Subject: Small corded cutter for our cutting-room customers

Hello,

We supply garment, shoe and upholstery shops. They ask for a one-handed electric rotary cloth cutter, light enough to follow a chalk line on the table. We expect to sell 20,000 a year and want to buy it at about 45 dollars.

It should take a stack of cloth 22 mm high without squeezing it, and cut a 2 m line in about ten seconds. Free blade speed should lie between 2,000 and 2,600 rpm: slower blades drag the cloth and faster ones fuse polyester. The operator must be able to freshen the edge at the table without taking anything apart. Blades are changed at the bench with ordinary hand tools.

The cutter may weigh up to 1.2 kg with its cord, and be up to 300 mm long without the cord and its strain relief. Operators make some 300 cuts a day and we promise two years. Holding it on may take no more than 10 N of finger force, and letting go must switch it off.

These tools get rough treatment. People lean on the tip that goes under the cloth, so 40 N there must not bend it for good. They also yank the cord; 100 N must not reach the wires. The air is full of lint, and synthetic cloth leaves a sticky film on blades.

At least half of the blade's edge must be covered, and a hand leaning on the cover with 20 N must not press it on to the blade.

Our customers have 110 V, 60 Hz supplies with grounded NEMA 5-15 outlets. Exposed metal has to be grounded, and the tool has to pass UL 62841-1.

Please tell us early if any of this cannot be had together.

Regards,
Purchasing

The designer's answer:

**Cloth height against gear size**

The stack height and the one-handed grip pull against each other. Whatever drives the blade sits at its centre, and the cloth has to pass between that and the table. I start with a 65 mm blade. Its axis is 34 mm above the surface that the cloth rides on, so its corners clear that surface by 1.5 mm.

The simplest layout stands the motor on the blade. A 150 W universal motor is about 42 mm across, so it would leave 34 - 21 = 13 mm for cloth. I therefore lay the motor in the handle and turn the drive through 90 degrees.

A motor at 16,000 rpm and a blade inside 2,000 to 2,600 rpm call for about 7:1. A bevel pair with a ten-tooth pinion needs a 70-tooth wheel. Even at module 0.5 that is 35 mm across, and with 3 mm for clearance and wall it leaves 13.5 mm for cloth. A three-start worm on a 21-tooth wheel of module 1 gives 7:1 with a wheel of 24 mm. Free speed is 16,000 / 7 = 2,290 rpm. The cup round the wheel has a radius of 15 mm, so 19 mm of cloth pass.

That is 3 mm short of the brief. Passing 22 mm needs a cup of 12 mm radius, and the wheel alone reaches 12.0 mm. The other way is a 71 mm blade, which loses 8% of its edge force at the same torque and enlarges guards and foot. I drew 65 mm and report the shortfall, but 22 mm is asked: the blade must grow to 71 mm with its axis 37 mm up, so that 37 - 15 = 22 mm pass. The axis also moves 3 mm forward so that the blade clears the ring, the stone moves outward, and the foot's strength has to be worked out again.

**Cutting and power**

A plain round disc only slices. I give the blade six slightly curved sides, so that each corner sweeps the cloth against a fixed counter blade like scissors. At 2,290 rpm that is 229 strokes a second. The wanted 200 mm/s then advances the cloth 0.9 mm a stroke, or 1.2 mm if load pulls the blade down to 1,700 rpm.

I allow 0.4 N m at the blade, which is 0.4 / 0.0325 = 12 N at a corner. At 1,700 rpm this takes 71 W, a little under half of the motor's 150 W input. The rest has to cover losses in motor and gear, which the motor's load curve must confirm.

The blade is 1 mm O1 tool steel, blanked, hardened and ground, with a 15 degree bevel on its underside. The counter blade is 0.6 mm O1 with a 2 degree crease, so that it springs lightly on the blade's flat side. Its tip lies in a groove in the foot, where a single ply rides up over it.

**A foot that leaves room for the hand**

The foot is 2 mm C45 sheet. Its leg stands behind the cut and parallel to it, so the cut cloth parts round it. If the sole ran parallel to the handle, only 21 mm would be left under the rear of the switch pad. I lean it by 15 degrees, which leaves 56 to 61 mm for the fingers.

The weak section is beside the bend, where the sole is 6.4 mm wide. With 40 N at the toe, 44 mm away, the stress is 40 x 44 / (6.4 x 2² / 6), about 410 MPa. Soft C45 can yield below that, so the foot is hardened before plating.

**Gears that the price allows**

A throated worm wheel would spread the contact, but it needs its own hob and must be set to the right height at assembly. For a 45 dollar tool I use a plain helical wheel in phosphor bronze, on a case-hardened and polished worm. The wheel starts with point contact and has to bed in.

The spindle runs in a 625 ball bearing below the wheel and a 6803 above it, 18 mm apart, with the blade 4 mm beyond the upper one. Two more 625 bearings carry the worm. All are sealed, so they keep grease in and lint out.

Head and adapter ring are die-cast aluminium. Moulded plastic would cut the ground path to the foot, and zinc would weigh about 2.4 times as much. At 20,000 a year a die pays, and only the seats, holes and gate need machining. The ring's 15.98 mm spigot enters the worm's 16.01 mm bearing seat, and its 13 mm bore takes the motor's 12.98 mm pilot. Both are turned in one chucking, so motor and worm line up, and a nylon coupling takes up the rest.

**Edge care and guards**

For whetting in place I put a small stone on a push rod that leans by the bevel's 15 degrees. The stone meets a corner after 2.1 mm and the middle of a side after 2.9 mm. The return spring, at 0.87 N/mm and compressed 6 mm when fitted, then pushes back with 7.0 to 7.7 N. The blade itself spins the stone. An oiled felt, pressed up by a spring, wipes the blade's back against the sticky film.

Two acetal guards cover the edge from the rear round to the mouth. The rear one runs only 1 mm above the blade, so its free end stands on a ledge of the head by a skirt.

**Handle and wiring**

The 300 mm limit leaves room for switch, fuse and cord clamp behind the motor. Beside it they would thicken the grip. They sit on one moulded carrier that is screwed to the motor. The barrel and the carrier are flame-retardant glass-filled nylon, and the rear cover and pad flame-retardant ABS. All are injection moulded, and slides form the cover's slots. The fan draws air in through eight slots in the cover and blows it out behind the head.

The live wire runs through a 2.5 A slow fuse and a lever microswitch; 150 W at 110 V draws 1.4 A. The pad presses a leaf spring, which works the switch and returns the pad. The leaf's tip bends once the lever is home, which absorbs the switch's tolerance. The ground wire ends on the motor's bare rear bridge, and frame, toothed washers, ring and head carry it on.

I buy the motor, bearings, switch, fuse, capacitor, stone, cord set, bend sleeve, clips and screws.

**Putting it together**

The lower bearing and its circlip go into the head, then the spindle with wheel and top bearing, and a circlip from below. The worm with its bearings is screwed in past the wheel. Ring, grease, coupling, motor and barrel follow, then the loaded carrier, ground terminal and cord clamp. The cover slides home with the pad hooked inside it. Sharpener, foot, felt, blade, counter blade and guards come last.

**Check against the brief**

- Stack of 22 mm: missed. 19 mm pass under the gear cup and 21.9 mm under the front guard; a higher stack must be squeezed.
- 2 m in ten seconds: to be tested.
- Free speed: met at the motor's nominal speed, 2,290 rpm. Its tolerance must keep it between 14,000 and 18,200 rpm.
- Freshening the edge in place: to be tested. Nothing has to come apart, but at full speed the push-in stone may skip from corner to corner. To follow the sides it must move 0.8 mm in and out 229 times a second; if it can't, the sharpener needs a slow blade speed.
- Blade change: met with a screwdriver and a pin a little under 4 mm to lock the blade, which the tool does not include. Both guards and the counter blade come off first.
- Mass: met, about 1.0 kg, of which the motor is 461 g and the cord with plug 137 g.
- Length: met, 262 mm.
- 300 cuts a day for two years: to be tested. This is about 150,000 starts and, at ten seconds each, 420 hours, for which the makers must rate switch and brushes. I estimate that the new wheel's point contact is above what bronze bears until it has worn in, so gear life is the main doubt: unless a sum for the worn-in teeth clears the plain wheel, it must be throated.
- Finger force: estimated at 6 to 8 N with the pad on its stop; to be tested. Release opens the switch, and gear friction stops the blade; its run-down is to be timed.
- 40 N on the tip: not shown. The 410 MPa leaves out the notch and the twist from the toe, which lies 10 mm to the side, and the foot's hardness isn't set; all this must be worked out, also for the foot that the 71 mm blade needs. The leg's two M3 screws see 40 x 62 / 9.5 = 260 N each sideways, or 52 MPa, which they can take. The margin at the notch's root may be small.
- 100 N on the cord: to be tested.
- Lint and sticky film: to be tested. The bearings are sealed, but the air slots need a screen, and the felt wipes only the underside, out to 26 mm; it must reach the edge.
- Half the edge covered: met, about 200 degrees. A finger from behind can still reach the edge beside the stone and next to the mouth. A shield on the head, behind the blade, must close both places and leave room only for stone and cloth; its outline is to be proved with a test finger.
- 20 N on the guards: to be tested. I estimate 30 N or more for the rear one.
- 110 V, 60 Hz and NEMA 5-15: met by motor and cord set.
- Grounding and UL 62841-1: the standard is missed as long as a finger can reach the blade's edge from behind; the grounding is to be tested, and so is all else that the standard asks, once the shield is on. Foot and head depend on screwed joints through the motor's frame, and I do not count on the bearings to ground the blade. Its path is the counter blade, which is screwed to the foot and springs on the blade all the way round: under the axis its edge stands 6.5 mm above the sole, and the middle of a blade's side only 34 - 29.5 = 4.5 mm. The resistance from blade to ground pin is to be measured at speed, with lint and a worn counter blade. The push rod's button, grounded only through its sliding guide and spring, has to be measured too.
- Price: not costed; quotes for 20,000 a year must be added up before release. The plain wheel, bought motor, die castings and mouldings serve it.

The counter blade runs dry and has no adjuster, so it is a wear part.

The model that follows still has the 65 mm blade and the felt that stops short of the edge, and lacks the shield and the screen for the air slots. All of these hold up its release.

design.py (build123d, millimetres) builds the pieces and their assembly, and ends with product, the parts list, where each made piece names the folder of its shop programs. Part 1 of 2:

FILE: design.py
"""Corded rotary cloth cutter with a 65 mm blade: 2290 rpm free, 0.4 N m at its rating. 

The tool's own frame: x along the motor shaft from the front face of the adapter ring, z along the blade's spindle."""
from functools import cache
from math import acos, atan, cos, degrees, pi, radians, sin, sqrt, tan

from build123d import *


def slope(angle):
    return tan(radians(angle))


def polar(r, angle, about=(0, 0)):
    return about[0] + r * cos(radians(angle)), about[1] + r * sin(radians(angle))


ALONG_X = Rot(0, 90, 0)  # turns a piece's z to +x
TO_FRONT = Rot(0, -90, 0)  # to -x
FLIP = Rot(180, 0, 0)
BASE = (Align.CENTER, Align.CENTER, Align.MIN)
DRAFT, CORE_DRAFT, LONG_DRAFT = 2, 3, 0.6  # die castings outside and inside; long mouldings
STOCK = 0.4  # on cast faces that are machined

# Blade: six curved sides, the bevel on its underside
BLADE_AT = (-35, -16)
BLADE_R, BLADE_SIDE_R, SIDES, BLADE_TURN = 32.5, 29.5, 6, 169
BLADE_Z, BLADE_T = 11.5, 1
BLADE_TOP = BLADE_Z + BLADE_T
BEVEL, LAND, BLADE_BORE = 15, 0.05, 10
LOCK_D, LOCK_R = 4, 18
CLAMP_D, CLAMP_TOP_D, CLAMP_H, CLAMP_RIM, CLAMP_SINK_D, CLAMP_HOLE = 21.5, 17, 5, 2.5, 8.5, 4.5
CLAMP_RECESS_D, CLAMP_RECESS = 10.5, 1.8  # over the spindle's spigot
COUNTERSUNK = {1.6: (3, 0.96), 2.5: (4.7, 1.5), 3: (5.6, 1.65), 4: (7.5, 2.2)}  # DIN 965 head diameter and height

# Worm drive, 7 : 1; the bronze wheel is cut as a plain helical gear and beds in on the hardened worm
MODULE, TEETH, STARTS, HELIX, PRESSURE, BACKLASH = 1, 21, 3, 17.5, 20, 0.1
WHEEL_PITCH_D = MODULE * TEETH / cos(radians(HELIX))
WHEEL_D, WHEEL_W, WHEEL_BORE, WHEEL_TURN = WHEEL_PITCH_D + 2 * MODULE, 8, 8, -1.8
WORM_PITCH_D = 10
WORM_D, WORM_ROOT = WORM_PITCH_D + 2 * MODULE, WORM_PITCH_D - 2.5 * MODULE
LEAD = STARTS * pi * MODULE / cos(radians(HELIX))
FLANK = degrees(atan(slope(PRESSURE) / cos(radians(HELIX))))
GROOVE_FLOOR = LEAD / STARTS / 2 + BACKLASH - 2.5 * MODULE * slope(FLANK)
WORM_FROM, WORM_TO, NECK_D = BLADE_AT[0] - 7.5, BLADE_AT[0] + 7.5, 7.4
SHAFT_D, BEARING_D, BEARING_W, RACE_D = 5, 16, 5, 8.5  # 625 ball bearings, sealed, with C3 clearance for their tight inner rings
TOP_SHAFT_D, TOP_BEARING_D, TOP_RACE_D = 17, 26, 19.9  # a 6803 under the blade, likewise: it also shuts the gear case
JOURNAL_D, TOP_JOURNAL_D, WHEEL_SEAT_D = SHAFT_D + 0.008, TOP_SHAFT_D + 0.005, WHEEL_BORE + 0.04  # m5, k5 and a knurled press fit
SEAT_D, POCKET_D, LEAD_IN = BEARING_D + 0.01, TOP_BEARING_D + 0.01, 0.4  # H7: the outer rings slide in
SPIGOT_L, SPACER_L, SPACER_D, SPACER_BORE, END_PLAY = 2, 6, 7.5, 5.1, 0.15
SEAT_X = -SPIGOT_L - END_PLAY - 2 * BEARING_W - SPACER_L
CLIP_GROOVE_D, CLIP_T, CLIP_SLOT = 4, 0.7, 0.75  # DIN 6799 4
FLAT_FROM, FLAT_AT, CENTRE_DEEP = 1, 1.5, 1.3
COUPLING_D, COUPLING_L, COUPLING_X, COUPLING_WEB, COUPLING_PLAY, SHAFT_GAP = 9.5, 16, 1.5, 1.2, 0.2, 2.2
TAIL_END = COUPLING_X + (COUPLING_L - SHAFT_GAP) / 2
FLANGE_D, FLANGE_T, SPIGOT_H, SPIGOT_D, TOP_TAP = 20, 0.8, 2.5, BLADE_BORE - 0.04, 8  # spindle
BEARING_TOP = -7.3  # the lower bearing locates the spindle: the bore's circlip lies above it and the spindle's below it
SEAT_Z = BEARING_TOP - BEARING_W
SPINDLE_END = SEAT_Z - 2
RING_GROOVE_D, RING_T, RING_SLOT = 4.8, 0.6, 0.7  # DIN 471 5 x 0.6
CIRCLIP_D, CIRCLIP_T, CIRCLIP_SLOT = 16.8, 1, 1.1  # DIN 472 16 x 1

# Gear head
HEAD_HALF, DECK_Z, DECK_Y, HEAD_WALL, SEAM_STEP = 11, 3, -30.5, 3, 0.25
FOOT_SEAT_Z, FOOT_SEAT_W, GUARD_SEAT_Z = 3.5, 7.4, 5
LUG_AT, LUG_SIZE, LUG_CLEAR_R = (-5.3, -27), (9.5, 10, 4), 31
TUBE_R, TUBE_END, CHAMBER_R, CHAMBER_END = 10.5, -47, 6.4, -44
CUP_R, POCKET_Z, NOSE_R, NOSE_Z, THROAT_R = 15, -5, 11, -15, 6.2  # 19 mm of cloth pass under the cup unsqueezed
HEAD_SCREW_Y, HEAD_BOSS_R, HEAD_BOSS_L, HEAD_TAP = 15, 4.2, 12, 8.5
FELT_AT, FELT_D, FELT_H, FELT_FLOOR = polar(23, 140, BLADE_AT), 6.6, 6, 0
FELT_BORE, FELT_BORE_L = 6.5, 7.5  # snug on the felt, so that felt and spring stay in when the blade is off
LOCK_AT = polar(LOCK_R, BLADE_TURN, BLADE_AT)
GUARD_TAP, FOOT_TAP = 7, 7.5
GREASE_PORT, OIL_HOLE = Location((-23, 13, 0), (-90, 0, 0)), 2.6  # beside the worm's neck and under the felt

# Guards
GUARD_IN_R, REAR_GUARD_IN_R = 27.3, 26.5
REAR_GUARD_Z, GUARD_Z, GUARD_T, SKIRT_H, SKIRT_T = 13.5, 16, 2, 7, 1.6
FRONT_SCREW_AT, REAR_SCREW_AT = polar(35.7, 150, BLADE_AT), polar(37.2, 44, BLADE_AT)
EYE_AT, EYE_R, EYE_H, EYE_HOLE = polar(29.7, 55, BLADE_AT), 4.6, 3.5, 2
EYE_SCREW, EYE_PILOT, EYE_SUNK = 1.6, 1.35, 0.5  # it joins the guards from below

# Sharpener: its frame stands on the stone's face and leans by the blade's bevel
STONE_AT, STONE_D, STONE_H, STONE_RECESS_D, STONE_RECESS = (BLADE_AT[0], 21, 11.5), 18, 7, 8, 3.5
STONE_FRAME = Location(STONE_AT, (BEVEL, 0, 0))
ROD_D, ROD_PIN_D, ROD_TAP, BUTTON_D, BUTTON_H = 7.4, 4.9, 7, 12, 3
GUIDE_TOP, GUIDE_END, GUIDE_BORE, BUTTON_Z = -10, -20, 7.5, -33
ROD_GROOVE_D, ROD_SHOULDER, ROD_TOP = 6, -STONE_H, -STONE_RECESS + 0.4
STROKE = (BLADE_TOP - LAND - STONE_AT[2]) * cos(radians(BEVEL)) + (STONE_AT[1] - BLADE_AT[1] - BLADE_R) * sin(radians(BEVEL))

# Foot and counter blade: the foot's frame has x toward the heel and y up from the sole
FOOT_FRAME = Location((-23.1, -56.5, 0), (0, 0, -15))
FOOT_T, HEEL, TOE, NOTCH = 2, 1.5, -63.5, -20.5
FOOT_BEND_R, RELIEF, RELIEF_PAST = 3, 2.4, 1.2  # the least bend that C45 takes, and a notch beside it
SOLE_LOW, SOLE_HIGH, TOE_R, DIMPLE_D, DIMPLE_H = -7, 17.5, 10, 7.5, 1.2
DIMPLE_AT = (TOE + TOE_R + 0.5, SOLE_LOW + TOE_R)
LEG_TOP = FOOT_SEAT_Z + FOOT_T
LEG = [(HEEL, FOOT_T + FOOT_BEND_R), (3.6, 7), (5, 28), (3, 29.5), (3, 45.5), (-5.6, 45.5), (-5.6, 26.5), (NOTCH + RELIEF, 8.5), (NOTCH + RELIEF, FOOT_T + FOOT_BEND_R)]
FOOT_SCREWS = [(-1.3, 31.5), (-1.3, 41)]
FOOT_HOLE, FOOT_SINK = 3.2, 5.8  # countersunk screws, so that the foot cannot slip toward the blade
GROOVE_FROM, GROOVE_TO, GROOVE_Z, GROOVE_W, GROOVE_DEEP = -35, -31, 12.2, 3, 0.8  # the counter blade's tip lies sunk in the sole, so that a single ply rides up its edge
COUNTER_AT, COUNTER_T, COUNTER_BEVEL, COUNTER_HOLE = (-0.2, 7.6), 0.6, 30, 3.4
COUNTER_EDGE = [(GROOVE_FROM, FOOT_T - 0.3), (-23.4, 8), (-13.7, 10.7)]
COUNTER_BACK = [(-3.8, 13), (4.5, 13), (4.5, FOOT_T + 0.1), (GROOVE_TO, FOOT_T + 0.1), (GROOVE_TO - 2, FOOT_T - 0.7), (GROOVE_FROM, FOOT_T - 0.7)]
COUNTER_Z = BLADE_TOP + 0.55  # its root stands clear of the blade
CREASE_X, CREASE, CREASE_FREE = -7, 2, 1.7  # bent down so that only the nip bears, sprung 0.7 to 1 with about 5 N
POST_D, POST_H = 5, COUNTER_Z - LEG_TOP

# Adapter ring, barrel and rear cover
RING_R, RING_L, RING_DRAFT = 28, 10, 1.5
LIP_PLAY = 0.15
RING_WALL, LIP_R, LIP_END, RING_IN_R, RING_SPIGOT_D = 3, 25.6, 13, 23.3, BEARING_D - 0.02
COLLAR_R, REGISTER_D = 9.8, 13  # the collar's bore, turned true to the spigot, centres the motor by its pilot
BARREL_SCREW_X, TAB_END, TAB_Y = 15, 19, 20
SEAM, SEAM_R, BAND, FLAT_Z, STEP_X, WALL = 81, 27.7, 2.4, 24.5, 37, 2.5
LABEL_FROM, LABEL_TO, LABEL_W, LABEL_DEEP = 40.5, 78, 21, 0.4
OUTLET_X, OUTLET_W, OUTLET_FROM = 17, 4.6, 12.3
BAFFLE_FROM, BAFFLE_TO, BAFFLE_GAP, RIB_T, LAP, PLAY = 41, 42.6, 0.15, 1.4, 3.5, 0.1
KEY_W, KEY_FROM = 4, SEAM + 0.7  # a key in the lap lets the cover on one way only
END, DOME_R, FACET_FROM, FACET_ANGLE = 178, 110, 121, 3.5
INLET_FROM, INLET_TO, INLET_W, INLET_PITCH, INLETS = 120.8, 159, 3, 7.1, 4
WELL_Y, WELL_D, WELL_FLOOR, WELL_END = 15, 6.4, 166, 164
SLEEVE_X, SLEEVE_NECK, SLEEVE_SEAT_D = END - 0.9, 12, 17

# Motor: 110 V universal, 42 mm frame
MOTOR_X, MOTOR_L, MOTOR_D, MOTOR_FLATS, MOTOR_NOSE, MOTOR_STACK, MOTOR_BORE = 20, 66, 42, 37, 17, 28, 24
MOTOR_END = MOTOR_X + MOTOR_L
MOTOR_SCREW_Z, MOTOR_SEAT_X, CARRIER_SCREW_Z = 15, 16, 14
MOTOR_TABS = [(MOTOR_END + 6, y, 10) for y in (-10.5, -15.5)]
PILOT_D, PILOT_L = REGISTER_D - 0.02, 2
EARTH_AT, EARTH_TURN = (11.5, -12), 125  # the earth stud in the bare rear bridge; the frame's screws and unpainted machined faces carry the earth on to ring and head
EYELET_T, CRIMP_D, CRIMP_AT = 0.75, 3.3, 5.9  # M3 crimp ring terminal

# Switch pad and what lies behind it
PAD_FROM, PAD_TO, PAD_HALF, PAD_FRONT_Y, PAD_REAR_Y = 86, 115.5, 6.5, -27.7, -30.6  # its rear end is an arc about the pivot
PIVOT, LEDGE_FROM = (88.2, -25.8), 4.6  # the pad is hooked on two ledges in the window's front corners and rocks on their edge
PAD_BACK_Y, PAD_FLOOR_Y, PAD_SIDE, PAD_REAR_WALL, PAD_SWING = -25, -27.2, 1.7, 2.4, 7
HOOK = [(88.6, PAD_BACK_Y), (88.6, -24.2), (PAD_FROM, -23.5), (PAD_FROM, -22.4), (89.5, -22.4), (93.5, PAD_BACK_Y)]
TAIL_X, TAIL_HALF, NOSE_AT = 118, 2.5, (109, -21.5)
DECK_HALF, DECK_EDGE, CARRIER_HALF, CARRIER_WALL, RAIL_T, RAIL_H = 1, -19.4, 17, 2.7, 2, 5
SWITCH_AT, SWITCH_T, SWITCH_PITCH, SWITCH_TABS = (106, -7.7), 6.4, 9.5, (-8, 0.8, 8)  # 20 x 10 lever microswitch, its lever's tip forward
LEVER_HINGE, LEVER_L, LEVER_LIFT, LEVER_SWING, PLUNGER_X = (-8.6, 7.6, SWITCH_T / 2), 16, 12.5, 10.5, -2.5
FUSE_AT, FUSE_BASE, FUSE_Z = (103, 10.2), 3, 8.5  # ahead of the air inlets
GRIP_X, GRIP_Y, GRIP_Z, GRIP_T = 143, 7.5, 6.7, 3  # cord clamp
CAPACITOR_AT = (125.5, -10.5)

# Pad spring: a leaf on the carrier. The pad's nose presses its crest 2.5 and its tip goes 4.1; the switch trips
# after 2.2 +- 1.1 of that, and the tip bends by what is left
LEAF_T, LEAF_R, LEAF_LOW, LEAF_TOP, LEAF_FREE = 0.35, 2.1, 3.5, 7.5, 4.5
LEAF_ROOT, LEAF_FINGER, LEAF_DROP = (133, RAIL_T - CARRIER_HALF), 11.8, 12.3
LEAF_SCREW_AT, LEAF_TAB, LEAF_HOLE = (136.7, -10.3), 2.7, 2.4
LEAF_CLIMB_X, LEAF_NECK, LEAF_NECK_TOP, LEAF_NECK_R = 111, 6.5, 11.5, 2.5  # the leaf climbs toward its root and meets the tab in a wide radius, clear of the tab's bend

# Springs: wire, outside diameter, active coils, free and fitted length
ROD_SPRING = (0.7, 9.5, 4, 19, GUIDE_END - BUTTON_Z)
FELT_SPRING = (0.4, 4.8, 4, 7.5, BLADE_Z - FELT_H - FELT_FLOOR)

CORD_D = 7
SLEEVE_ROLL = -28
SLEEVE_ROWS = [(0, 0, 0, 14.5), (3, 0.3, 8, 12.4), (9, 2, 20, 11), (20, 6.8, 28, 10.2), (32, 14, 34, 9.8)]  # along, drop, tilt, diameter
PLUG_FRAME = Location((241.6, -85.5, 11), (-24, -73.5, 93))
PLUG_PITCH, PLUG_PIN_Y, PLUG_BODY, PLUG_L = 12.7, -11.89, 31, 46
TIE_FRAME, TIE_R, TIE_WIRE = Location((119, -78, 13.5), (0, 0, 15)) * ALONG_X, 12.5, 1.8
CORD = [(215, -19, 8), (210, -42, 4), (192, -62, 4), (156, -71, 5), (118, -79, 5), (87, -95, 4), (54, -107, 4), (36, -100, 4),
        (43, -89, 4), (78, -81, 4), (115, -72, 7), (141, -54, 5), (174, -40, 5), (197, -53, 11), (194, -77, 7), (160, -82, 4),
        (120, -83, 8), (90, -98, 7), (59, -113, 10), (38, -105, 11), (47, -86, 11), (82, -81, 11), (115, -69, 13), (140, -53, 13),
        (173, -38, 12), (203, -49, 11), (201, -85, 11), (165, -91, 14), (120, -75, 18), (77, -58, 14), (38, -54, 4), (35, -93, 17),
        (60, -112, 18), (89, -98, 14), (117, -76, 11), (147, -64, 15), (184, -52, 19), (214, -63, 15), (205, -87, 6), (168, -92, 5),
        (118, -83, 15), (77, -69, 17), (40, -70, 17), (39, -109, 25), (66, -117, 17), (96, -99, 21), (121, -81, 22), (157, -77, 26)]

TOOL = Pos(0, 0, RING_R)
SPINDLE = Pos(*BLADE_AT)
FOOT_HOLES = [tuple((FOOT_FRAME * Pos(*at)).position)[:2] for at in FOOT_SCREWS]


def turned(*corners):
    """A solid of revolution about z, from the (radius, z) corners of its half section."""
    with BuildPart() as solid:
        with BuildSketch(Plane.XZ):
            Polygon(*corners, align=None)
        revolve()
    return solid.part


def sleeve_of(outside, bore, length):
    return turned((bore / 2, 0), (outside / 2, 0), (outside / 2, length), (bore / 2, length))


def boss(r, low, high, angle=DRAFT):
    """A round boss from low to high, of radius r on the parting plane z = 0 and drafted away from it."""
    levels = [low, 0, high] if low < 0 < high else [low, high]
    return turned((0, low), *[(r - abs(z) * slope(angle), z) for z in levels], (0, high))


def drafted(outline, low, high, angle=DRAFT):
    """An outline on the parting plane z = 0, drafted down to low and up to high."""
    with BuildPart() as solid:
        for way, depth in ((-1, -low), (1, high)):
            if depth:
                with BuildPart() as half:
                    extrude(outline, depth, dir=(0, 0, way))
                    draft(half.faces().filter_by(Axis.Z, reverse=True), Plane((0, 0, 0), z_dir=(0, 0, way)), angle)
    return solid.part


def slab(x0, x1, y0, y1, low, high, angle=DRAFT):
    """A drafted block between two corners."""
    with BuildSketch() as plan:
        with Locations(((x0 + x1) / 2, (y0 + y1) / 2)):
            Rectangle(x1 - x0, y1 - y0)
    return drafted(plan.sketch, low, high, angle)


def flush_sink(d):
    """The mouth of the countersink in which a screw's head lies flush."""
    return d + 2 * COUNTERSUNK[d][1]


def countersink(mouth, hole, depth):
    """The hollow of a countersunk hole that runs from the origin to -z; its cone runs on a little above."""
    return turned((0, 0.5), (mouth / 2 + 0.5, 0.5), (hole / 2, (hole - mouth) / 2), (hole / 2, -depth), (0, -depth))


def block(x0, x1, y0, y1, z0, z1):
    return Solid.make_box(x1 - x0, y1 - y0, z1 - z0, Plane((x0, y0, z0)))


# ---------------------------------------------------------------- cutting head


def head_cores():
    # the hollows that the die forms: the worm's tunnel, the gear pocket and the spindle's seat
    seat_r, rise = BEARING_D / 2 - 0.3, slope(1.4)
    tunnel = turned((0, CHAMBER_END), (CHAMBER_R - 1, CHAMBER_END), (CHAMBER_R, CHAMBER_END + 1), (CHAMBER_R + (SEAT_X - CHAMBER_END) * rise, SEAT_X + STOCK),
                    (seat_r + SEAT_X * rise, SEAT_X + STOCK), (seat_r, STOCK), (0, STOCK))
    pocket_r = TOP_BEARING_D / 2 - 0.25
    pocket = turned((0, SEAT_Z + STOCK), (seat_r - 0.4, SEAT_Z + STOCK), (seat_r, POCKET_Z + STOCK), (pocket_r - (HEAD_HALF - POCKET_Z) * slope(2.3), POCKET_Z + STOCK),
                    (pocket_r, HEAD_HALF), (0, HEAD_HALF))
    throat = turned((0, NOSE_Z), (THROAT_R + 0.3, NOSE_Z), (THROAT_R, SEAT_Z + STOCK), (0, SEAT_Z + STOCK))
    return ALONG_X * tunnel, SPINDLE * pocket, SPINDLE * throat


def foot_seat(top):
    # the raised strip under the foot's leg, milled in one setting with the spindle's seats
    with BuildSketch() as plan:
        SlotArc(Edge.make_line(*FOOT_HOLES), FOOT_SEAT_W)
    return drafted(plan.sketch, 0, top)

@cache
def head_casting():
    with BuildPart() as head:
        # the deck with its wall and the lug beside it; a seam runs round them where the upper half steps in
        add(slab(BLADE_AT[0] + 2, LUG_AT[0], DECK_Y + SEAM_STEP, -TUBE_R + 2, 0, DECK_Z))
        add(slab(LUG_AT[0] - 1, -1, LUG_AT[1], -TUBE_R + 2, 0, DECK_Z))
        add(slab(BLADE_AT[0] + 2, LUG_AT[0], DECK_Y, DECK_Y + HEAD_WALL + 0.5, -HEAD_HALF, 0))
        with BuildSketch(mode=Mode.PRIVATE) as lug:
            with Locations(LUG_AT):
                RectangleRounded(*LUG_SIZE)
        add(drafted(lug.sketch, -HEAD_HALF, 0))
        add(drafted(offset(lug.sketch, -SEAM_STEP, mode=Mode.PRIVATE), 0, HEAD_HALF))
        add(SPINDLE * boss(LUG_CLEAR_R - 0.5, DECK_Z, HEAD_HALF, -CORE_DRAFT), mode=Mode.SUBTRACT)
        add(foot_seat(FOOT_SEAT_Z + STOCK))
        with Locations(*FOOT_HOLES):
            add(boss(3.4, -7, 0))
        # the gear case
        add(ALONG_X * turned((0, STOCK), (TUBE_R, STOCK), (TUBE_R, TUBE_END + 5), (TUBE_R - 1, TUBE_END + 2.5), (TUBE_R - 3.5, TUBE_END + 0.6), (0, TUBE_END)))
        with Locations(BLADE_AT):
            add(boss(CUP_R, POCKET_Z - HEAD_WALL, HEAD_HALF))
            add(boss(NOSE_R, NOSE_Z, 0))
        add(GREASE_PORT * turned((0, -5), (4.3, -5), (4.3, -0.15), (0, 0.35)))
        # a rib and a ledge: the rear guard's skirt stands on the ledge, between the rib and the ring
        add(slab(-4.4, -1.5, -20, -5, 0, HEAD_HALF))
        add(slab(-3, STOCK, -20, -5, 0, GUARD_SEAT_Z))
        for side in (-1, 1):
            add(Pos(0, side * HEAD_SCREW_Y) * ALONG_X * turned((0, STOCK), (HEAD_BOSS_R - 0.3, STOCK), (HEAD_BOSS_R - 0.3, 1 - HEAD_BOSS_L), (0, -HEAD_BOSS_L)))
        add(slab(1.5 - HEAD_BOSS_L, -0.6, -HEAD_SCREW_Y, HEAD_SCREW_Y, -2, 2))
        add(Pos(*REAR_SCREW_AT) * boss(3.5, 0, REAR_GUARD_Z))
        # the arm to the front guard, with the oil felt's pocket and the recess for the locking pin
        with BuildSketch(mode=Mode.PRIVATE) as web:
            Polygon(FRONT_SCREW_AT, LOCK_AT, (TUBE_END + 3, LOCK_AT[1]), (TUBE_END + 3, 6), align=None)
        add(drafted(web.sketch, -1.5, 1.5, CORE_DRAFT))
        add(slab(FRONT_SCREW_AT[0], TUBE_END + 2.5, FRONT_SCREW_AT[1] - 1.5, FRONT_SCREW_AT[1] + 1.5, -6, 6))
        add(slab(FELT_AT[0], TUBE_END + 4, FELT_AT[1] - 3, FELT_AT[1] + 3, 0, 8.5))
        add(Pos(*FRONT_SCREW_AT) * boss(3.2, -6.5, HEAD_HALF))
        add(Pos(*FELT_AT) * boss(FELT_BORE / 2 + 2.2, -2.5, HEAD_HALF))
        add(Pos(*LOCK_AT) * boss(LOCK_D / 2 + 2.2, -2.5, HEAD_HALF))
        add(Pos(*FELT_AT) * boss(FELT_SPRING[1] / 2 + 0.15, FELT_FLOOR, HEAD_HALF, -CORE_DRAFT), mode=Mode.SUBTRACT)
        add(Pos(*FELT_AT) * boss(OIL_HOLE / 2, -2.5, FELT_FLOOR, -CORE_DRAFT), mode=Mode.SUBTRACT)
        add(Pos(*LOCK_AT) * boss(LOCK_D / 2 - 0.4, 2, HEAD_HALF, -CORE_DRAFT), mode=Mode.SUBTRACT)
        add(Pos(*LUG_AT) * boss(1.8, -HEAD_HALF, 0, -CORE_DRAFT), mode=Mode.SUBTRACT)
        # the sharpener's guide
        guide_y = (STONE_FRAME * Pos(0, 0, (GUIDE_TOP + GUIDE_END) / 2)).position.Y
        with BuildPart(mode=Mode.PRIVATE) as guide:
            add(Pos(STONE_AT[0], guide_y) * boss(6.8, -HEAD_HALF, HEAD_HALF))
            with Locations(STONE_FRAME * Pos(0, 0, GUIDE_END)):
                Cylinder(STONE_D, GUIDE_TOP - GUIDE_END, align=BASE, mode=Mode.INTERSECT)
        add(guide.part)
        add(Pos(STONE_AT[0], guide_y) * boss(1.8, -HEAD_HALF, HEAD_HALF, -CORE_DRAFT), mode=Mode.SUBTRACT)
        add(slab(STONE_AT[0] - 4.5, STONE_AT[0] + 4.5, TUBE_R - 2, guide_y - 4, -4.5, 0))
        add(head_cores(), mode=Mode.SUBTRACT)
    return head.part


def head_holes():
    """The head's upright tapped holes: mouth, thread, depth of thread."""
    return [((*FRONT_SCREW_AT, HEAD_HALF), 2.5, GUARD_TAP), ((*REAR_SCREW_AT, REAR_GUARD_Z), 2.5, GUARD_TAP), *[((*at, FOOT_SEAT_Z), 3, FOOT_TAP) for at in FOOT_HOLES]]


PITCH = {2.5: 0.45, 3: 0.5, 4: 0.7}


def drilled_depth(d, depth):
    return round(depth + 2 * PITCH[d], 1)


def tapped(d, depth):
    """The hollow of a blind tapped hole that runs from the origin to -z."""
    core, drilled = (d - PITCH[d]) / 2, drilled_depth(d, depth)
    return turned((0, 0), (d / 2, 0), (d / 2, -depth), (core, -depth), (core, -drilled), (0, -drilled - 0.6 * core))


def bored(d, depth):
    """The hollow of a bearing's seat with its lead-in, from the origin to -z."""
    return turned((0, 0), (d / 2 + LEAD_IN, 0), (d / 2, -LEAD_IN), (d / 2, -depth), (0, -depth))


def make_gear_head():
    with BuildPart() as head:
        add(head_casting())
        split(bisect_by=Plane.YZ, keep=Keep.BOTTOM)
        add(ALONG_X * bored(SEAT_D, -SEAT_X), mode=Mode.SUBTRACT)
        add(Pos(*BLADE_AT, HEAD_HALF) * bored(POCKET_D, HEAD_HALF - POCKET_Z), mode=Mode.SUBTRACT)
        add(Pos(*BLADE_AT, POCKET_Z) * bored(SEAT_D, POCKET_Z - SEAT_Z), mode=Mode.SUBTRACT)
        with Locations((*BLADE_AT, BEARING_TOP)):
            Cylinder(CIRCLIP_D / 2, CIRCLIP_SLOT, align=BASE, mode=Mode.SUBTRACT)
        with BuildSketch(Plane.XY.offset(FOOT_SEAT_Z)):
            SlotArc(Edge.make_line(*FOOT_HOLES), FOOT_SEAT_W)
        extrude(amount=STOCK, dir=(0, 0, 1), mode=Mode.SUBTRACT)
        felt_r = FELT_BORE / 2
        add(Pos(*FELT_AT, HEAD_HALF) * turned((0, 0), (felt_r, 0), (felt_r, -FELT_BORE_L), (0, -FELT_BORE_L - 0.6 * felt_r)), mode=Mode.SUBTRACT)
        with Locations(STONE_FRAME * Pos(0, 0, GUIDE_END - 1)):
            Cylinder(GUIDE_BORE / 2, GUIDE_TOP - GUIDE_END + 2, align=BASE, mode=Mode.SUBTRACT)
        for side in (-1, 1):
            add(Pos(0, side * HEAD_SCREW_Y) * ALONG_X * tapped(4, HEAD_TAP), mode=Mode.SUBTRACT)
        add(GREASE_PORT * countersink(flush_sink(3), 3, 8), mode=Mode.SUBTRACT)  # M3
        for mouth, d, depth in head_holes():
            add(Pos(*mouth) * tapped(d, depth), mode=Mode.SUBTRACT)
    return head.part


def blade_side():
    """The radius of one of the blade's curved sides, and how far behind the axis its centre lies."""
    half, apothem = BLADE_R * sin(pi / SIDES), BLADE_R * cos(pi / SIDES)
    rise = BLADE_SIDE_R - apothem
    radius = (half**2 + rise**2) / (2 * rise)
    return radius, radius - BLADE_SIDE_R


def make_blade():
    """It lies on its flat side, with a corner and the locking hole on +x."""
    radius, behind = blade_side()
    run = (BLADE_T - LAND) / slope(BEVEL)
    with BuildPart() as blade:
        Cylinder(BLADE_R + 1, BLADE_T, align=BASE)
        for k in range(SIDES):
            side = turned((0, 0), (radius, 0), (radius, LAND), (radius - run, BLADE_T), (0, BLADE_T))
            add(Rot(0, 0, (k + 0.5) * 360 / SIDES + 180) * Pos(behind, 0) * side, mode=Mode.INTERSECT)
        Hole(BLADE_BORE / 2)
        with Locations((LOCK_R, 0)):
            Hole(LOCK_D / 2)
    return blade.part


def make_blade_clamp():
    return turned((CLAMP_RECESS_D / 2, 0), (CLAMP_D / 2 - 0.3, 0), (CLAMP_D / 2, 0.3), (CLAMP_D / 2, CLAMP_RIM), (CLAMP_TOP_D / 2, CLAMP_H),
                  (CLAMP_SINK_D / 2, CLAMP_H), (CLAMP_HOLE / 2, CLAMP_H - (CLAMP_SINK_D - CLAMP_HOLE) / 2), (CLAMP_HOLE / 2, CLAMP_RECESS), (CLAMP_RECESS_D / 2, CLAMP_RECESS))


def make_spindle():
    top, under = BLADE_Z + SPIGOT_H, BLADE_Z - FLANGE_T
    with BuildPart() as spindle:
        add(turned((0, SPINDLE_END), (JOURNAL_D / 2 - 0.3, SPINDLE_END), (JOURNAL_D / 2, SPINDLE_END + 0.3), (JOURNAL_D / 2, BEARING_TOP), (WHEEL_SEAT_D / 2 - 0.3, BEARING_TOP),
                   (WHEEL_SEAT_D / 2, BEARING_TOP + 1), (WHEEL_SEAT_D / 2, WHEEL_W / 2), (TOP_JOURNAL_D / 2 - 0.5, WHEEL_W / 2), (TOP_JOURNAL_D / 2, WHEEL_W / 2 + 1),
                   (TOP_JOURNAL_D / 2, under), (FLANGE_D / 2, under), (FLANGE_D / 2, BLADE_Z), (SPIGOT_D / 2, BLADE_Z), (SPIGOT_D / 2, top - 0.4), (SPIGOT_D / 2 - 0.4, top), (0, top)))
        add(Pos(0, 0, top) * tapped(4, TOP_TAP), mode=Mode.SUBTRACT)
        add(Pos(0, 0, SEAT_Z - RING_SLOT) * sleeve_of(BEARING_D, RING_GROOVE_D, RING_SLOT), mode=Mode.SUBTRACT)
    return spindle.part


def make_worm_wheel():
    """A right-hand helical wheel, its face from z = 0 up."""
    pressure = atan(slope(PRESSURE) / cos(radians(HELIX)))
    pitch_r = WHEEL_PITCH_D / 2
    base_r, root_r = pitch_r * cos(pressure), pitch_r - 1.25 * MODULE

    def half_tooth(r):
        roll = acos(min(base_r / r, 1))
        return degrees(pi / 2 / TEETH - BACKLASH / 2 / pitch_r + tan(pressure) - pressure - tan(roll) + roll)

    radii = [root_r, base_r, (base_r + pitch_r) / 2, pitch_r, pitch_r + MODULE / 2, WHEEL_D / 2]
    with BuildSketch() as section:
        with BuildLine():
            for k in range(TEETH):
                at = k * 360 / TEETH
                rising, falling = ([polar(r, at + side * half_tooth(r)) for r in radii] for side in (-1, 1))
                Spline(rising)
                RadiusArc(rising[-1], falling[-1], -WHEEL_D / 2)
                Spline(falling)
                RadiusArc(falling[0], polar(root_r, at + 360 / TEETH - half_tooth(root_r)), -root_r)
        make_face()
    with BuildPart() as wheel:
        add(Solid.extrude_linear_with_rotation(section.face(), (0, 0, 0), (0, 0, WHEEL_W), degrees(WHEEL_W * slope(HELIX) / pitch_r)))
        Hole(WHEEL_BORE / 2)
    return wheel.part


def make_worm_shaft():
    """Along z, with the tool's x as its z."""
    length, mouth = WORM_TO - WORM_FROM, GROOVE_FLOOR + (WORM_D - WORM_ROOT) * slope(FLANK)
    floor_angle, mouth_angle = 180 * GROOVE_FLOOR / LEAD, 180 * mouth / LEAD
    with BuildSketch(Plane.XY.offset(WORM_FROM)) as section:
        with BuildLine():
            for k in range(STARTS):
                at = k * 360 / STARTS
                falling, rising = ([polar((WORM_ROOT + (WORM_D - WORM_ROOT) * i / 6) / 2, at + side * (floor_angle + (mouth_angle - floor_angle) * i / 6))
                                    for i in range(7)] for side in (-1, 1))
                Spline(falling)
                RadiusArc(falling[0], rising[0], -WORM_ROOT / 2)
                Spline(rising)
                RadiusArc(rising[-1], polar(WORM_D / 2, at + 360 / STARTS - mouth_angle), -WORM_D / 2)
        make_face()
    groove_to = CLIP_SLOT - SPIGOT_L
    with BuildPart() as shaft:
        add(Solid.extrude_linear_with_rotation(section.sketch.face(), (0, 0, WORM_FROM), (0, 0, length), 360 * length / LEAD))
        add(turned((0, WORM_TO), (NECK_D / 2, WORM_TO), (NECK_D / 2, SEAT_X), (JOURNAL_D / 2, SEAT_X), (JOURNAL_D / 2, -SPIGOT_L), (CLIP_GROOVE_D / 2, -SPIGOT_L),
                   (CLIP_GROOVE_D / 2, groove_to), (SHAFT_D / 2, groove_to), (SHAFT_D / 2, TAIL_END - 0.4), (SHAFT_D / 2 - 0.4, TAIL_END),
                   (CENTRE_DEEP * slope(30), TAIL_END), (0, TAIL_END - CENTRE_DEEP)))
        add(block(FLAT_AT, SHAFT_D, -SHAFT_D, SHAFT_D, FLAT_FROM, TAIL_END), mode=Mode.SUBTRACT)
    return shaft.part


def make_bearing_spacer():
    return sleeve_of(SPACER_D, SPACER_BORE, SPACER_L)


def coupling_bore():
    """One of the coupling's two D-shaped bores, from the web outward."""
    with BuildPart() as bore:
        with BuildSketch(Plane.XY.offset(COUPLING_WEB / 2)):
            Circle(SHAFT_D / 2 + COUPLING_PLAY / 2)
            with Locations((FLAT_AT + COUPLING_PLAY / 2, 0)):
                Rectangle(SHAFT_D, SHAFT_D, align=(Align.MIN, Align.CENTER), mode=Mode.SUBTRACT)
        extrude(amount=(COUPLING_L - COUPLING_WEB) / 2)
    return bore.part


def make_coupling():
    with BuildPart() as coupling:
        add(boss(COUPLING_D / 2, -COUPLING_L / 2, COUPLING_L / 2, 1))
        add([coupling_bore(), FLIP * coupling_bore()], mode=Mode.SUBTRACT)
    return coupling.part


def make_oil_felt():
    with BuildPart() as felt:
        Cylinder(FELT_D / 2, FELT_H, align=BASE)
    return felt.part


def rod_profile():
    """The push rod as headed, from the button to the stone's pin."""
    end, button, stem, pin = BUTTON_Z - BUTTON_H, BUTTON_D / 2, ROD_D / 2, ROD_PIN_D / 2
    return [(0, end), (button - 0.6, end), (button, end + 0.6), (button, BUTTON_Z - 0.3), (button - 0.3, BUTTON_Z), (stem + 0.3, BUTTON_Z), (stem, BUTTON_Z + 0.3),
            (stem, ROD_SHOULDER), (pin, ROD_SHOULDER), (pin, ROD_TOP), (0, ROD_TOP)]


def make_push_rod():
    with BuildPart() as rod:
        add(turned(*rod_profile()))
        add(Pos(0, 0, GUIDE_TOP) * sleeve_of(BUTTON_D, ROD_GROOVE_D, CLIP_SLOT), mode=Mode.SUBTRACT)
        add(Pos(0, 0, ROD_TOP) * tapped(3, ROD_TAP), mode=Mode.SUBTRACT)
    return rod.part


def make_spring(wire, outside, coils, free, fitted):
    return sleeve_of(outside, outside - 2 * wire, fitted)


def make_rod_spring():
    return make_spring(*ROD_SPRING)


def make_felt_spring():
    return make_spring(*FELT_SPRING)


def sole_outline():
    """The sole as (x, z, corner radius), from the leg's front edge round the toe to the heel."""
    bend = LEG_TOP + FOOT_BEND_R
    return [(NOTCH + RELIEF, bend, 0), (NOTCH + RELIEF, bend + RELIEF_PAST, 1.1), (NOTCH, bend + RELIEF_PAST, 1.1), (NOTCH, SOLE_LOW, 1.5),
            (TOE, SOLE_LOW, TOE_R), (TOE, SOLE_LOW + 2 * TOE_R, TOE_R), (HEEL, SOLE_HIGH, 2), (HEEL, bend, 0)]


def leg_outline():
    return [(x, y, 0 if k in (0, len(LEG) - 1) else 1) for k, (x, y) in enumerate(LEG)]


def rounded(corners):
    """A face through (x, y, corner radius) corners."""
    with BuildSketch() as outline:
        Polygon(*[c[:2] for c in corners], align=None)
        for x, y, radius in corners:
            if radius:
                fillet(outline.vertices().sort_by_distance((x, y, 0))[0], radius)
    return outline.sketch


def make_foot():
    bend_y, bend_z = FOOT_T + FOOT_BEND_R, LEG_TOP + FOOT_BEND_R
    dimple = turned((0, 0), (DIMPLE_D / 2 + DIMPLE_H, 0), (DIMPLE_D / 2, DIMPLE_H), (0, DIMPLE_H))
    with BuildPart() as foot:
        with BuildSketch(Plane.XZ):
            add(rounded(sole_outline()))
        extrude(amount=FOOT_T, dir=(0, 1, 0))
        add(Location((DIMPLE_AT[0], FOOT_T, DIMPLE_AT[1]), (-90, 0, 0)) * dimple)
        add(Location((DIMPLE_AT[0], 0, DIMPLE_AT[1]), (-90, 0, 0)) * dimple, mode=Mode.SUBTRACT)
        with BuildSketch(Plane.YZ.offset(NOTCH + RELIEF)):
            with Locations((bend_y, bend_z)):
                Circle(FOOT_BEND_R + FOOT_T)
                Circle(FOOT_BEND_R, mode=Mode.SUBTRACT)
                Rectangle(bend_y, bend_y, align=Align.MAX, mode=Mode.INTERSECT)
        extrude(amount=HEEL - NOTCH - RELIEF)
        with BuildSketch(Plane.XY.offset(FOOT_SEAT_Z)):
            add(rounded(leg_outline()))
        extrude(amount=FOOT_T, dir=(0, 0, 1))
        with Locations(*[(*at, LEG_TOP) for at in FOOT_SCREWS], Pos(*COUNTER_AT, FOOT_SEAT_Z) * FLIP):
            CounterSinkHole(FOOT_HOLE / 2, FOOT_SINK / 2, FOOT_T, counter_sink_angle=90)
        with BuildSketch(Plane.XZ.offset(-FOOT_T)):
            SlotArc(Edge.make_line((GROOVE_FROM, GROOVE_Z), (GROOVE_TO, GROOVE_Z)), GROOVE_W)
        extrude(amount=GROOVE_DEEP, dir=(0, -1, 0), mode=Mode.SUBTRACT)
    return foot.part


def counter_blank():
    with BuildSketch() as blank:
        with BuildLine():
            ThreePointArc(*COUNTER_EDGE)
            Polyline(COUNTER_EDGE[-1], *COUNTER_BACK, COUNTER_EDGE[0])
        make_face()
        fillet(blank.vertices().group_by(Axis.X)[-1], 1)
    return blank.sketch


def make_counter_blade():
    """Its cutting leaf lies on z = 0; the root turns down from the crease."""
    arc = Edge.make_three_point_arc(*COUNTER_EDGE)
    run = (COUNTER_T - LAND) / slope(COUNTER_BEVEL)
    bevel = Pos(arc.arc_center) * turned((arc.radius, LAND), (arc.radius + 2, LAND), (arc.radius + 2, COUNTER_T), (arc.radius - run, COUNTER_T))
    with BuildPart() as counter:
        with BuildSketch(Plane.XZ):
            under = [(TOE, 0), (CREASE_X, 0), polar(20, -CREASE, (CREASE_X, 0))]
            Polygon(*under, *[(x, z + COUNTER_T) for x, z in reversed(under)], align=None)
        extrude(amount=SOLE_HIGH, both=True)
        extrude(counter_blank(), 2 * COUNTER_T, both=True, mode=Mode.INTERSECT)
        add(bevel & block(TOE, COUNTER_EDGE[-1][0], 0, SOLE_HIGH, 0, COUNTER_T), mode=Mode.SUBTRACT)
        with Locations(COUNTER_AT):
            Hole(COUNTER_HOLE / 2)
    return counter.part


def make_counter_spacer():
    return sleeve_of(POST_D, 3, POST_H)  # M3 through, for a screw from each end

def eye_sink():
    return Pos(*EYE_AT, REAR_GUARD_Z) * FLIP * countersink(flush_sink(EYE_SCREW) + 2 * EYE_SUNK, EYE_SCREW + 0.2, GUARD_Z - REAR_GUARD_Z)


def make_rear_guard():
    tip, back = polar(REAR_GUARD_IN_R, -12, BLADE_AT), -0.05
    with BuildPart() as guard:
        with BuildSketch(Plane.XY.offset(REAR_GUARD_Z)) as plan:
            with BuildLine():
                RadiusArc(polar(REAR_GUARD_IN_R, 52, BLADE_AT), tip, REAR_GUARD_IN_R)
                ThreePointArc(tip, (-10.2, -23.9), (-7.8, -24.4))
                RadiusArc((-7.8, -24.4), (back, -19.5), -11)
                Polyline((back, -19.5), (back, 10), (-7.5, 15.5), (-16, 13), polar(REAR_GUARD_IN_R, 52, BLADE_AT))
            make_face()
            with Locations(EYE_AT):
                Circle(EYE_R)
        extrude(amount=GUARD_Z - REAR_GUARD_Z, dir=(0, 0, 1))
        with Locations((0, 0, REAR_GUARD_Z)):  # a skirt over the head's tube and down to its ledge, which carries the guard's free end
            add(slab(back - SKIRT_T, back, -19.5, 4, TUBE_R + 0.2 - REAR_GUARD_Z, 0, LONG_DRAFT))
            add(slab(back - SKIRT_T, back, -19.5, -9.5, GUARD_SEAT_Z - REAR_GUARD_Z, 0, LONG_DRAFT))
        add(eye_sink(), mode=Mode.SUBTRACT)
        with Locations((*REAR_SCREW_AT, GUARD_Z)):
            Hole(2.9 / 2)
    return guard.part


def make_front_guard():
    mouth, inner_end = polar(GUARD_IN_R, 189, BLADE_AT), polar(GUARD_IN_R, 58, BLADE_AT)
    nose, brow, back = (-80.3, -12.3), (-71.8, 12.6), (-16.5, 15.3)
    top = GUARD_Z + GUARD_T
    with BuildSketch(Plane.XY.offset(GUARD_Z)) as plan:
        with BuildLine():
            RadiusArc(mouth, inner_end, GUARD_IN_R)
            Polyline(inner_end, (EYE_AT[0] + 3.5, EYE_AT[1]), back)
            ThreePointArc(back, (-42, 17.5), brow)
            ThreePointArc(brow, (-76.6, 0.7), nose)
            ThreePointArc(nose, (-69.5, -19.3), mouth)
        make_face()
        for corner in (nose, brow, back):
            fillet(plan.vertices().sort_by_distance((*corner, 0))[0], 2.5)
    with BuildPart() as guard:
        extrude(plan.sketch, GUARD_T, dir=(0, 0, 1))
        fillet(guard.edges().group_by(Axis.Z)[-1], 0.6)
        with BuildSketch(Plane.XY.offset(GUARD_Z)):  # the skirt in front of the blade's edge
            add(offset(plan.sketch_local, -0.3, mode=Mode.PRIVATE))
            add(offset(plan.sketch_local, -0.3 - SKIRT_T, mode=Mode.PRIVATE), mode=Mode.SUBTRACT)
            Polygon((-90, -10), (-72, -10), (-69, 8), (-46, 13), (-46, 25), (-90, 25), align=None, mode=Mode.INTERSECT)
        extrude(amount=-SKIRT_H, taper=1)
        add(Pos(*EYE_AT, GUARD_Z) * turned((0, 0), (EYE_R, 0), (EYE_R - 0.1, EYE_H - 0.6), (EYE_R - 0.7, EYE_H), (0, EYE_H)))
        add(Pos(*FRONT_SCREW_AT, GUARD_Z) * boss(2.7, HEAD_HALF - GUARD_Z, 0, 1))
        add(Pos(*FRONT_SCREW_AT, GUARD_Z) * slab(-9.2, 0, -0.7, 0.7, HEAD_HALF + 0.3 - GUARD_Z, 0, 1))  # a rib from the post to the skirt
        with Locations((*EYE_AT, GUARD_Z + EYE_H)):
            CounterSinkHole(EYE_PILOT / 2, EYE_HOLE / 2, counter_sink_angle=90)
        with Locations((*FRONT_SCREW_AT, top)):
            CounterSinkHole(2.7 / 2, flush_sink(2.5) / 2, counter_sink_angle=90)
    return guard.part


# ---------------------------------------------------------------- handle


def ring_pins():
    # the collar's core, and the counterbores for the motor's screws
    end = MOTOR_X + STOCK
    collar = turned((0, -SPIGOT_L - STOCK), (REGISTER_D / 2 + 0.5, -SPIGOT_L - STOCK), (REGISTER_D / 2 + 0.1, MOTOR_SEAT_X), (REGISTER_D / 2 - 0.3, MOTOR_SEAT_X),
                    (REGISTER_D / 2 - 0.4, end), (0, end))
    pin = turned((0, -1), (4.95, -1), (4.2, MOTOR_SEAT_X), (2.55, MOTOR_SEAT_X), (2.3, end), (0, end))
    return [collar, *[Pos(x, 0) * pin for x in (-MOTOR_SCREW_Z, MOTOR_SCREW_Z)]]


def ring_blank(stock):
    """The adapter ring about z, the tool's x as its z; stock lies on its face, its spigot and the motor's seat."""
    front_r, spigot_r = RING_R - RING_L * slope(RING_DRAFT), RING_SPIGOT_D / 2 + stock
    with BuildPart() as ring:
        with BuildSketch(Plane.XZ) as half:
            Polygon((0, -SPIGOT_L - stock), (spigot_r - stock / 4, -SPIGOT_L - stock), (spigot_r, -stock), (front_r - 3, -stock), (front_r - 3 + stock, 0), (front_r, 0),
                    (RING_R, RING_L), (LIP_R, RING_L), (LIP_R - 0.1, LIP_END), (RING_IN_R + 0.55, LIP_END), (RING_IN_R, RING_WALL), (0, RING_WALL), align=None)
            fillet(half.vertices().sort_by_distance((front_r, 0, 0))[0], 1.5)
            fillet(half.vertices().sort_by_distance((RING_IN_R, RING_WALL, 0))[0], 1)
        revolve()
        # the tab for the barrel's screw, and the motor's two posts with the collar between them
        tab = turned((TAB_Y - 0.8, RING_WALL - 1), (LIP_R - 1, RING_WALL - 1), (LIP_R - 0.05, RING_L), (LIP_R - 0.3, TAB_END), (TAB_Y, TAB_END))
        add(tab & slab(-5.2, 5.2, 0, RING_R + 2, 0, TAB_END, 2.5))
        with Locations((MOTOR_SCREW_Z, 0), (-MOTOR_SCREW_Z, 0)):
            add(boss(6.7, RING_WALL - 1, MOTOR_X + stock, 2.3))
        fillet(ring.edges(Select.NEW), 0.6)
        add(boss(COLLAR_R, RING_WALL - 1, MOTOR_X + stock, RING_DRAFT))
        add(slab(-MOTOR_SCREW_Z, MOTOR_SCREW_Z, -5.2, 5.2, 0, MOTOR_X + stock))
        for side in (0, 180):
            add(Rot(0, 0, side) * Pos(0, 0, RING_WALL) * slab(MOTOR_SCREW_Z, RING_IN_R + 1.2, -1.6, 1.6, 0, RING_L - RING_WALL - 1, CORE_DRAFT))
        add(ring_pins(), mode=Mode.SUBTRACT)
        with Locations((0, HEAD_SCREW_Y), (0, -HEAD_SCREW_Y)):
            add(turned((0, -1), (2.55, -1), (2.3, RING_WALL), (0, RING_WALL)), mode=Mode.SUBTRACT)
    return ring.part


def make_adapter_ring():
    with BuildPart() as ring:
        add(ring_blank(0))
        with Locations(Location((0, TAB_Y - 1, BARREL_SCREW_X), (-90, 0, 0))):
            Cylinder(3 / 2, RING_R - TAB_Y, align=BASE, mode=Mode.SUBTRACT)  # M3
        Cylinder(REGISTER_D / 2, MOTOR_X, align=BASE, mode=Mode.SUBTRACT)
    return ring.part


def handle_section(x, r, flat, corner):
    """The handle's section at x: a circle with a flat above and below."""
    with BuildSketch(Plane.YZ.offset(x)) as section:
        Circle(r)
        Rectangle(4 * r, 2 * flat, mode=Mode.INTERSECT)
        fillet(section.vertices().filter_by(lambda v: abs(v.Y) > 1), corner)
    return section.sketch


def handle_length(x0, x1, inset, shrink):
    """A length of the handle's shape, inset from the seam's outline, that narrows rearward by the slope shrink."""
    with BuildPart() as length:
        loft([handle_section(x, SEAM_R - inset - (x - SEAM) * shrink, FLAT_Z - inset - (x - SEAM) * shrink, 9 - inset) for x in (x0, x1)], ruled=True)
    return length.part


def barrel_cores():
    # two hollows meet at the baffle, which keeps the air from running round the motor; behind it four ribs seat the barrel on the motor's stack
    in_r, round_to, rib_l = LIP_R + LIP_PLAY, STEP_X - 0.8, MOTOR_X + MOTOR_NOSE + MOTOR_STACK - BAFFLE_TO
    front = ALONG_X * turned((0, RING_L), (in_r, RING_L), (in_r - (round_to - RING_L) * slope(LONG_DRAFT), round_to), (0, round_to))
    front += handle_length(round_to, BAFFLE_FROM, WALL + 0.4, slope(LONG_DRAFT))
    front += loft([handle_section(x, MOTOR_D / 2 + gap, MOTOR_FLATS / 2 + gap, 1) for x, gap in ((BAFFLE_FROM, 0.7), (BAFFLE_TO - 0.8, BAFFLE_GAP), (BAFFLE_TO, BAFFLE_GAP))], ruled=True, mode=Mode.PRIVATE)
    rib = slab(MOTOR_D / 2 - 1, RING_R, -RIB_T / 2, RIB_T / 2, 0, rib_l, LONG_DRAFT) - boss(MOTOR_D / 2, 0, rib_l, 0)
    with BuildPart() as rear:
        add(handle_length(BAFFLE_TO, SEAM + LAP, WALL, -slope(LONG_DRAFT)))
        add([Pos(BAFFLE_TO, 0) * ALONG_X * Rot(0, 0, 45 + 90 * k) * rib for k in range(4)], mode=Mode.SUBTRACT)
    return front, rear.part


def lap_key(play):
    return block(KEY_FROM - play, SEAM + LAP + 1, -KEY_W / 2 - play, KEY_W / 2 + play, -RING_R, 0)


def make_barrel():
    with BuildPart() as barrel:
        add(ALONG_X * turned((0, RING_L), (RING_R - 0.4, RING_L), (RING_R, RING_L + 0.4), (SEAM_R + 0.2, SEAM - BAND - 0.2), (SEAM_R, SEAM - BAND), (SEAM_R, SEAM), (0, SEAM)))
        with BuildSketch(Plane.XZ):
            Polygon((STEP_X - 0.5, RING_R + 1), (STEP_X + 2, FLAT_Z), (SEAM, FLAT_Z), (SEAM, RING_R + 1), align=None)
            mirror(about=Plane.XZ)
        extrude(amount=RING_R, both=True, mode=Mode.SUBTRACT)
        add(handle_length(SEAM, SEAM + LAP, WALL / 2 + PLAY / 2, 0) - lap_key(2 * PLAY))  # the lap into the cover
        with BuildSketch(Plane.XY.offset(FLAT_Z - LABEL_DEEP), Plane.XY.offset(-FLAT_Z)):
            with Locations(((LABEL_FROM + LABEL_TO) / 2, 0)):
                RectangleRounded(LABEL_TO - LABEL_FROM, LABEL_W, 1)
        extrude(amount=LABEL_DEEP, mode=Mode.SUBTRACT)
        with BuildPart(mode=Mode.PRIVATE) as outlet:
            for plane, mode in ((Plane.XY, Mode.ADD), (Plane.XZ, Mode.INTERSECT)):
                with BuildSketch(plane):
                    with Locations((OUTLET_X, OUTLET_FROM + RING_R / 2)):
                        RectangleRounded(OUTLET_W, RING_R, 2)
                extrude(amount=2 * RING_R, both=True, mode=mode)
        add([Rot(90 * k, 0, 0) * outlet.part for k in range(4)], mode=Mode.SUBTRACT)
        add(barrel_cores(), mode=Mode.SUBTRACT)
        add(barrel_screw_hole(), mode=Mode.SUBTRACT)
    return barrel.part


BARREL_SCREW = Location((BARREL_SCREW_X, RING_R - 0.3, 0), (-90, 0, 0))


def barrel_screw_hole():
    return BARREL_SCREW * countersink(flush_sink(3), 3.3, WALL)


def cover_body(inset):
    """The rear cover's outside, or its inside at an inset: side facets and a domed end cut from the tapering handle."""
    facet_y = SEAM_R - (FACET_FROM - SEAM) * slope(LONG_DRAFT) - inset
    with BuildPart() as body:
        add(handle_length(SEAM, END + 1, inset, slope(LONG_DRAFT)))
        with BuildSketch():
            Polygon(*[(x, side * (facet_y + (FACET_FROM - x) * slope(FACET_ANGLE))) for x, side in ((SEAM, -1), (END, -1), (END, 1), (SEAM, 1))], align=None)
        extrude(amount=RING_R, both=True, mode=Mode.INTERSECT)
        with Locations((END - DOME_R, 0, 0)):
            Sphere(DOME_R - inset, rotation=(0, 0, 180), mode=Mode.INTERSECT)
        fillet(body.faces().filter_by(GeomType.SPHERE)[0].edges(), 3.2 - inset)
    return body.part


def cover_wells():
    """What the cavity forms inside the cover's outline: the wells of its two screws and the sleeve's seat."""
    well = turned((0, WELL_END), (1.6, WELL_END), (1.6, WELL_FLOOR), (WELL_D / 2 - 0.2, WELL_FLOOR), (WELL_D / 2, END), (0, END))
    seat = turned((0, SLEEVE_X - WALL), (SLEEVE_NECK / 2, SLEEVE_X - WALL), (SLEEVE_NECK / 2, SLEEVE_X), (SLEEVE_SEAT_D / 2 - 0.8, SLEEVE_X), (SLEEVE_SEAT_D / 2, END + 0.1), (0, END + 0.1))
    return [Pos(0, -WELL_Y) * ALONG_X * well, Pos(0, WELL_Y) * ALONG_X * well, ALONG_X * seat]


def cover_room():
    with BuildPart() as room:
        add(cover_body(WALL))
        add(handle_length(SEAM, SEAM + LAP + PLAY, WALL / 2 - PLAY / 2, slope(LONG_DRAFT)) - lap_key(0))
        for y in (-WELL_Y, WELL_Y):
            add(Pos(0, y) * ALONG_X * turned((0, WELL_END), (4.6, WELL_END), (4.85, END), (0, END)), mode=Mode.SUBTRACT)
        add(ALONG_X * turned((0, SLEEVE_X - WALL), (SLEEVE_SEAT_D / 2, SLEEVE_X - WALL), (SLEEVE_SEAT_D / 2 + 1, END), (0, END)), mode=Mode.SUBTRACT)
    return room.part


def cover_inlets():
    # the air inlets of the upper face; the lower face has the same
    with BuildPart() as inlets:
        with BuildSketch(Plane.XY.offset(FLAT_Z - 5)):
            with Locations(((INLET_FROM + INLET_TO) / 2, 0)):
                with GridLocations(0, INLET_PITCH, 1, INLETS):
                    RectangleRounded(INLET_TO - INLET_FROM, INLET_W - 0.2, 0.8)
        extrude(amount=6, taper=-1.5)
    return inlets.part


def cover_window():
    ledges = [block(SEAM, PIVOT[0], PIVOT[1], 0, z, z + PAD_HALF) for z in (LEDGE_FROM, -LEDGE_FROM - PAD_HALF)]
    return block(PAD_FROM - 0.3, PAD_TO + 0.2, -2 * RING_R, -22, -PAD_HALF - 0.25, PAD_HALF + 0.25) - ledges


def make_rear_cover():
    with BuildPart() as cover:
        add(cover_body(0))
        add([cover_room(), *cover_wells(), cover_inlets(), FLIP * cover_inlets(), cover_window()], mode=Mode.SUBTRACT)
    return cover.part
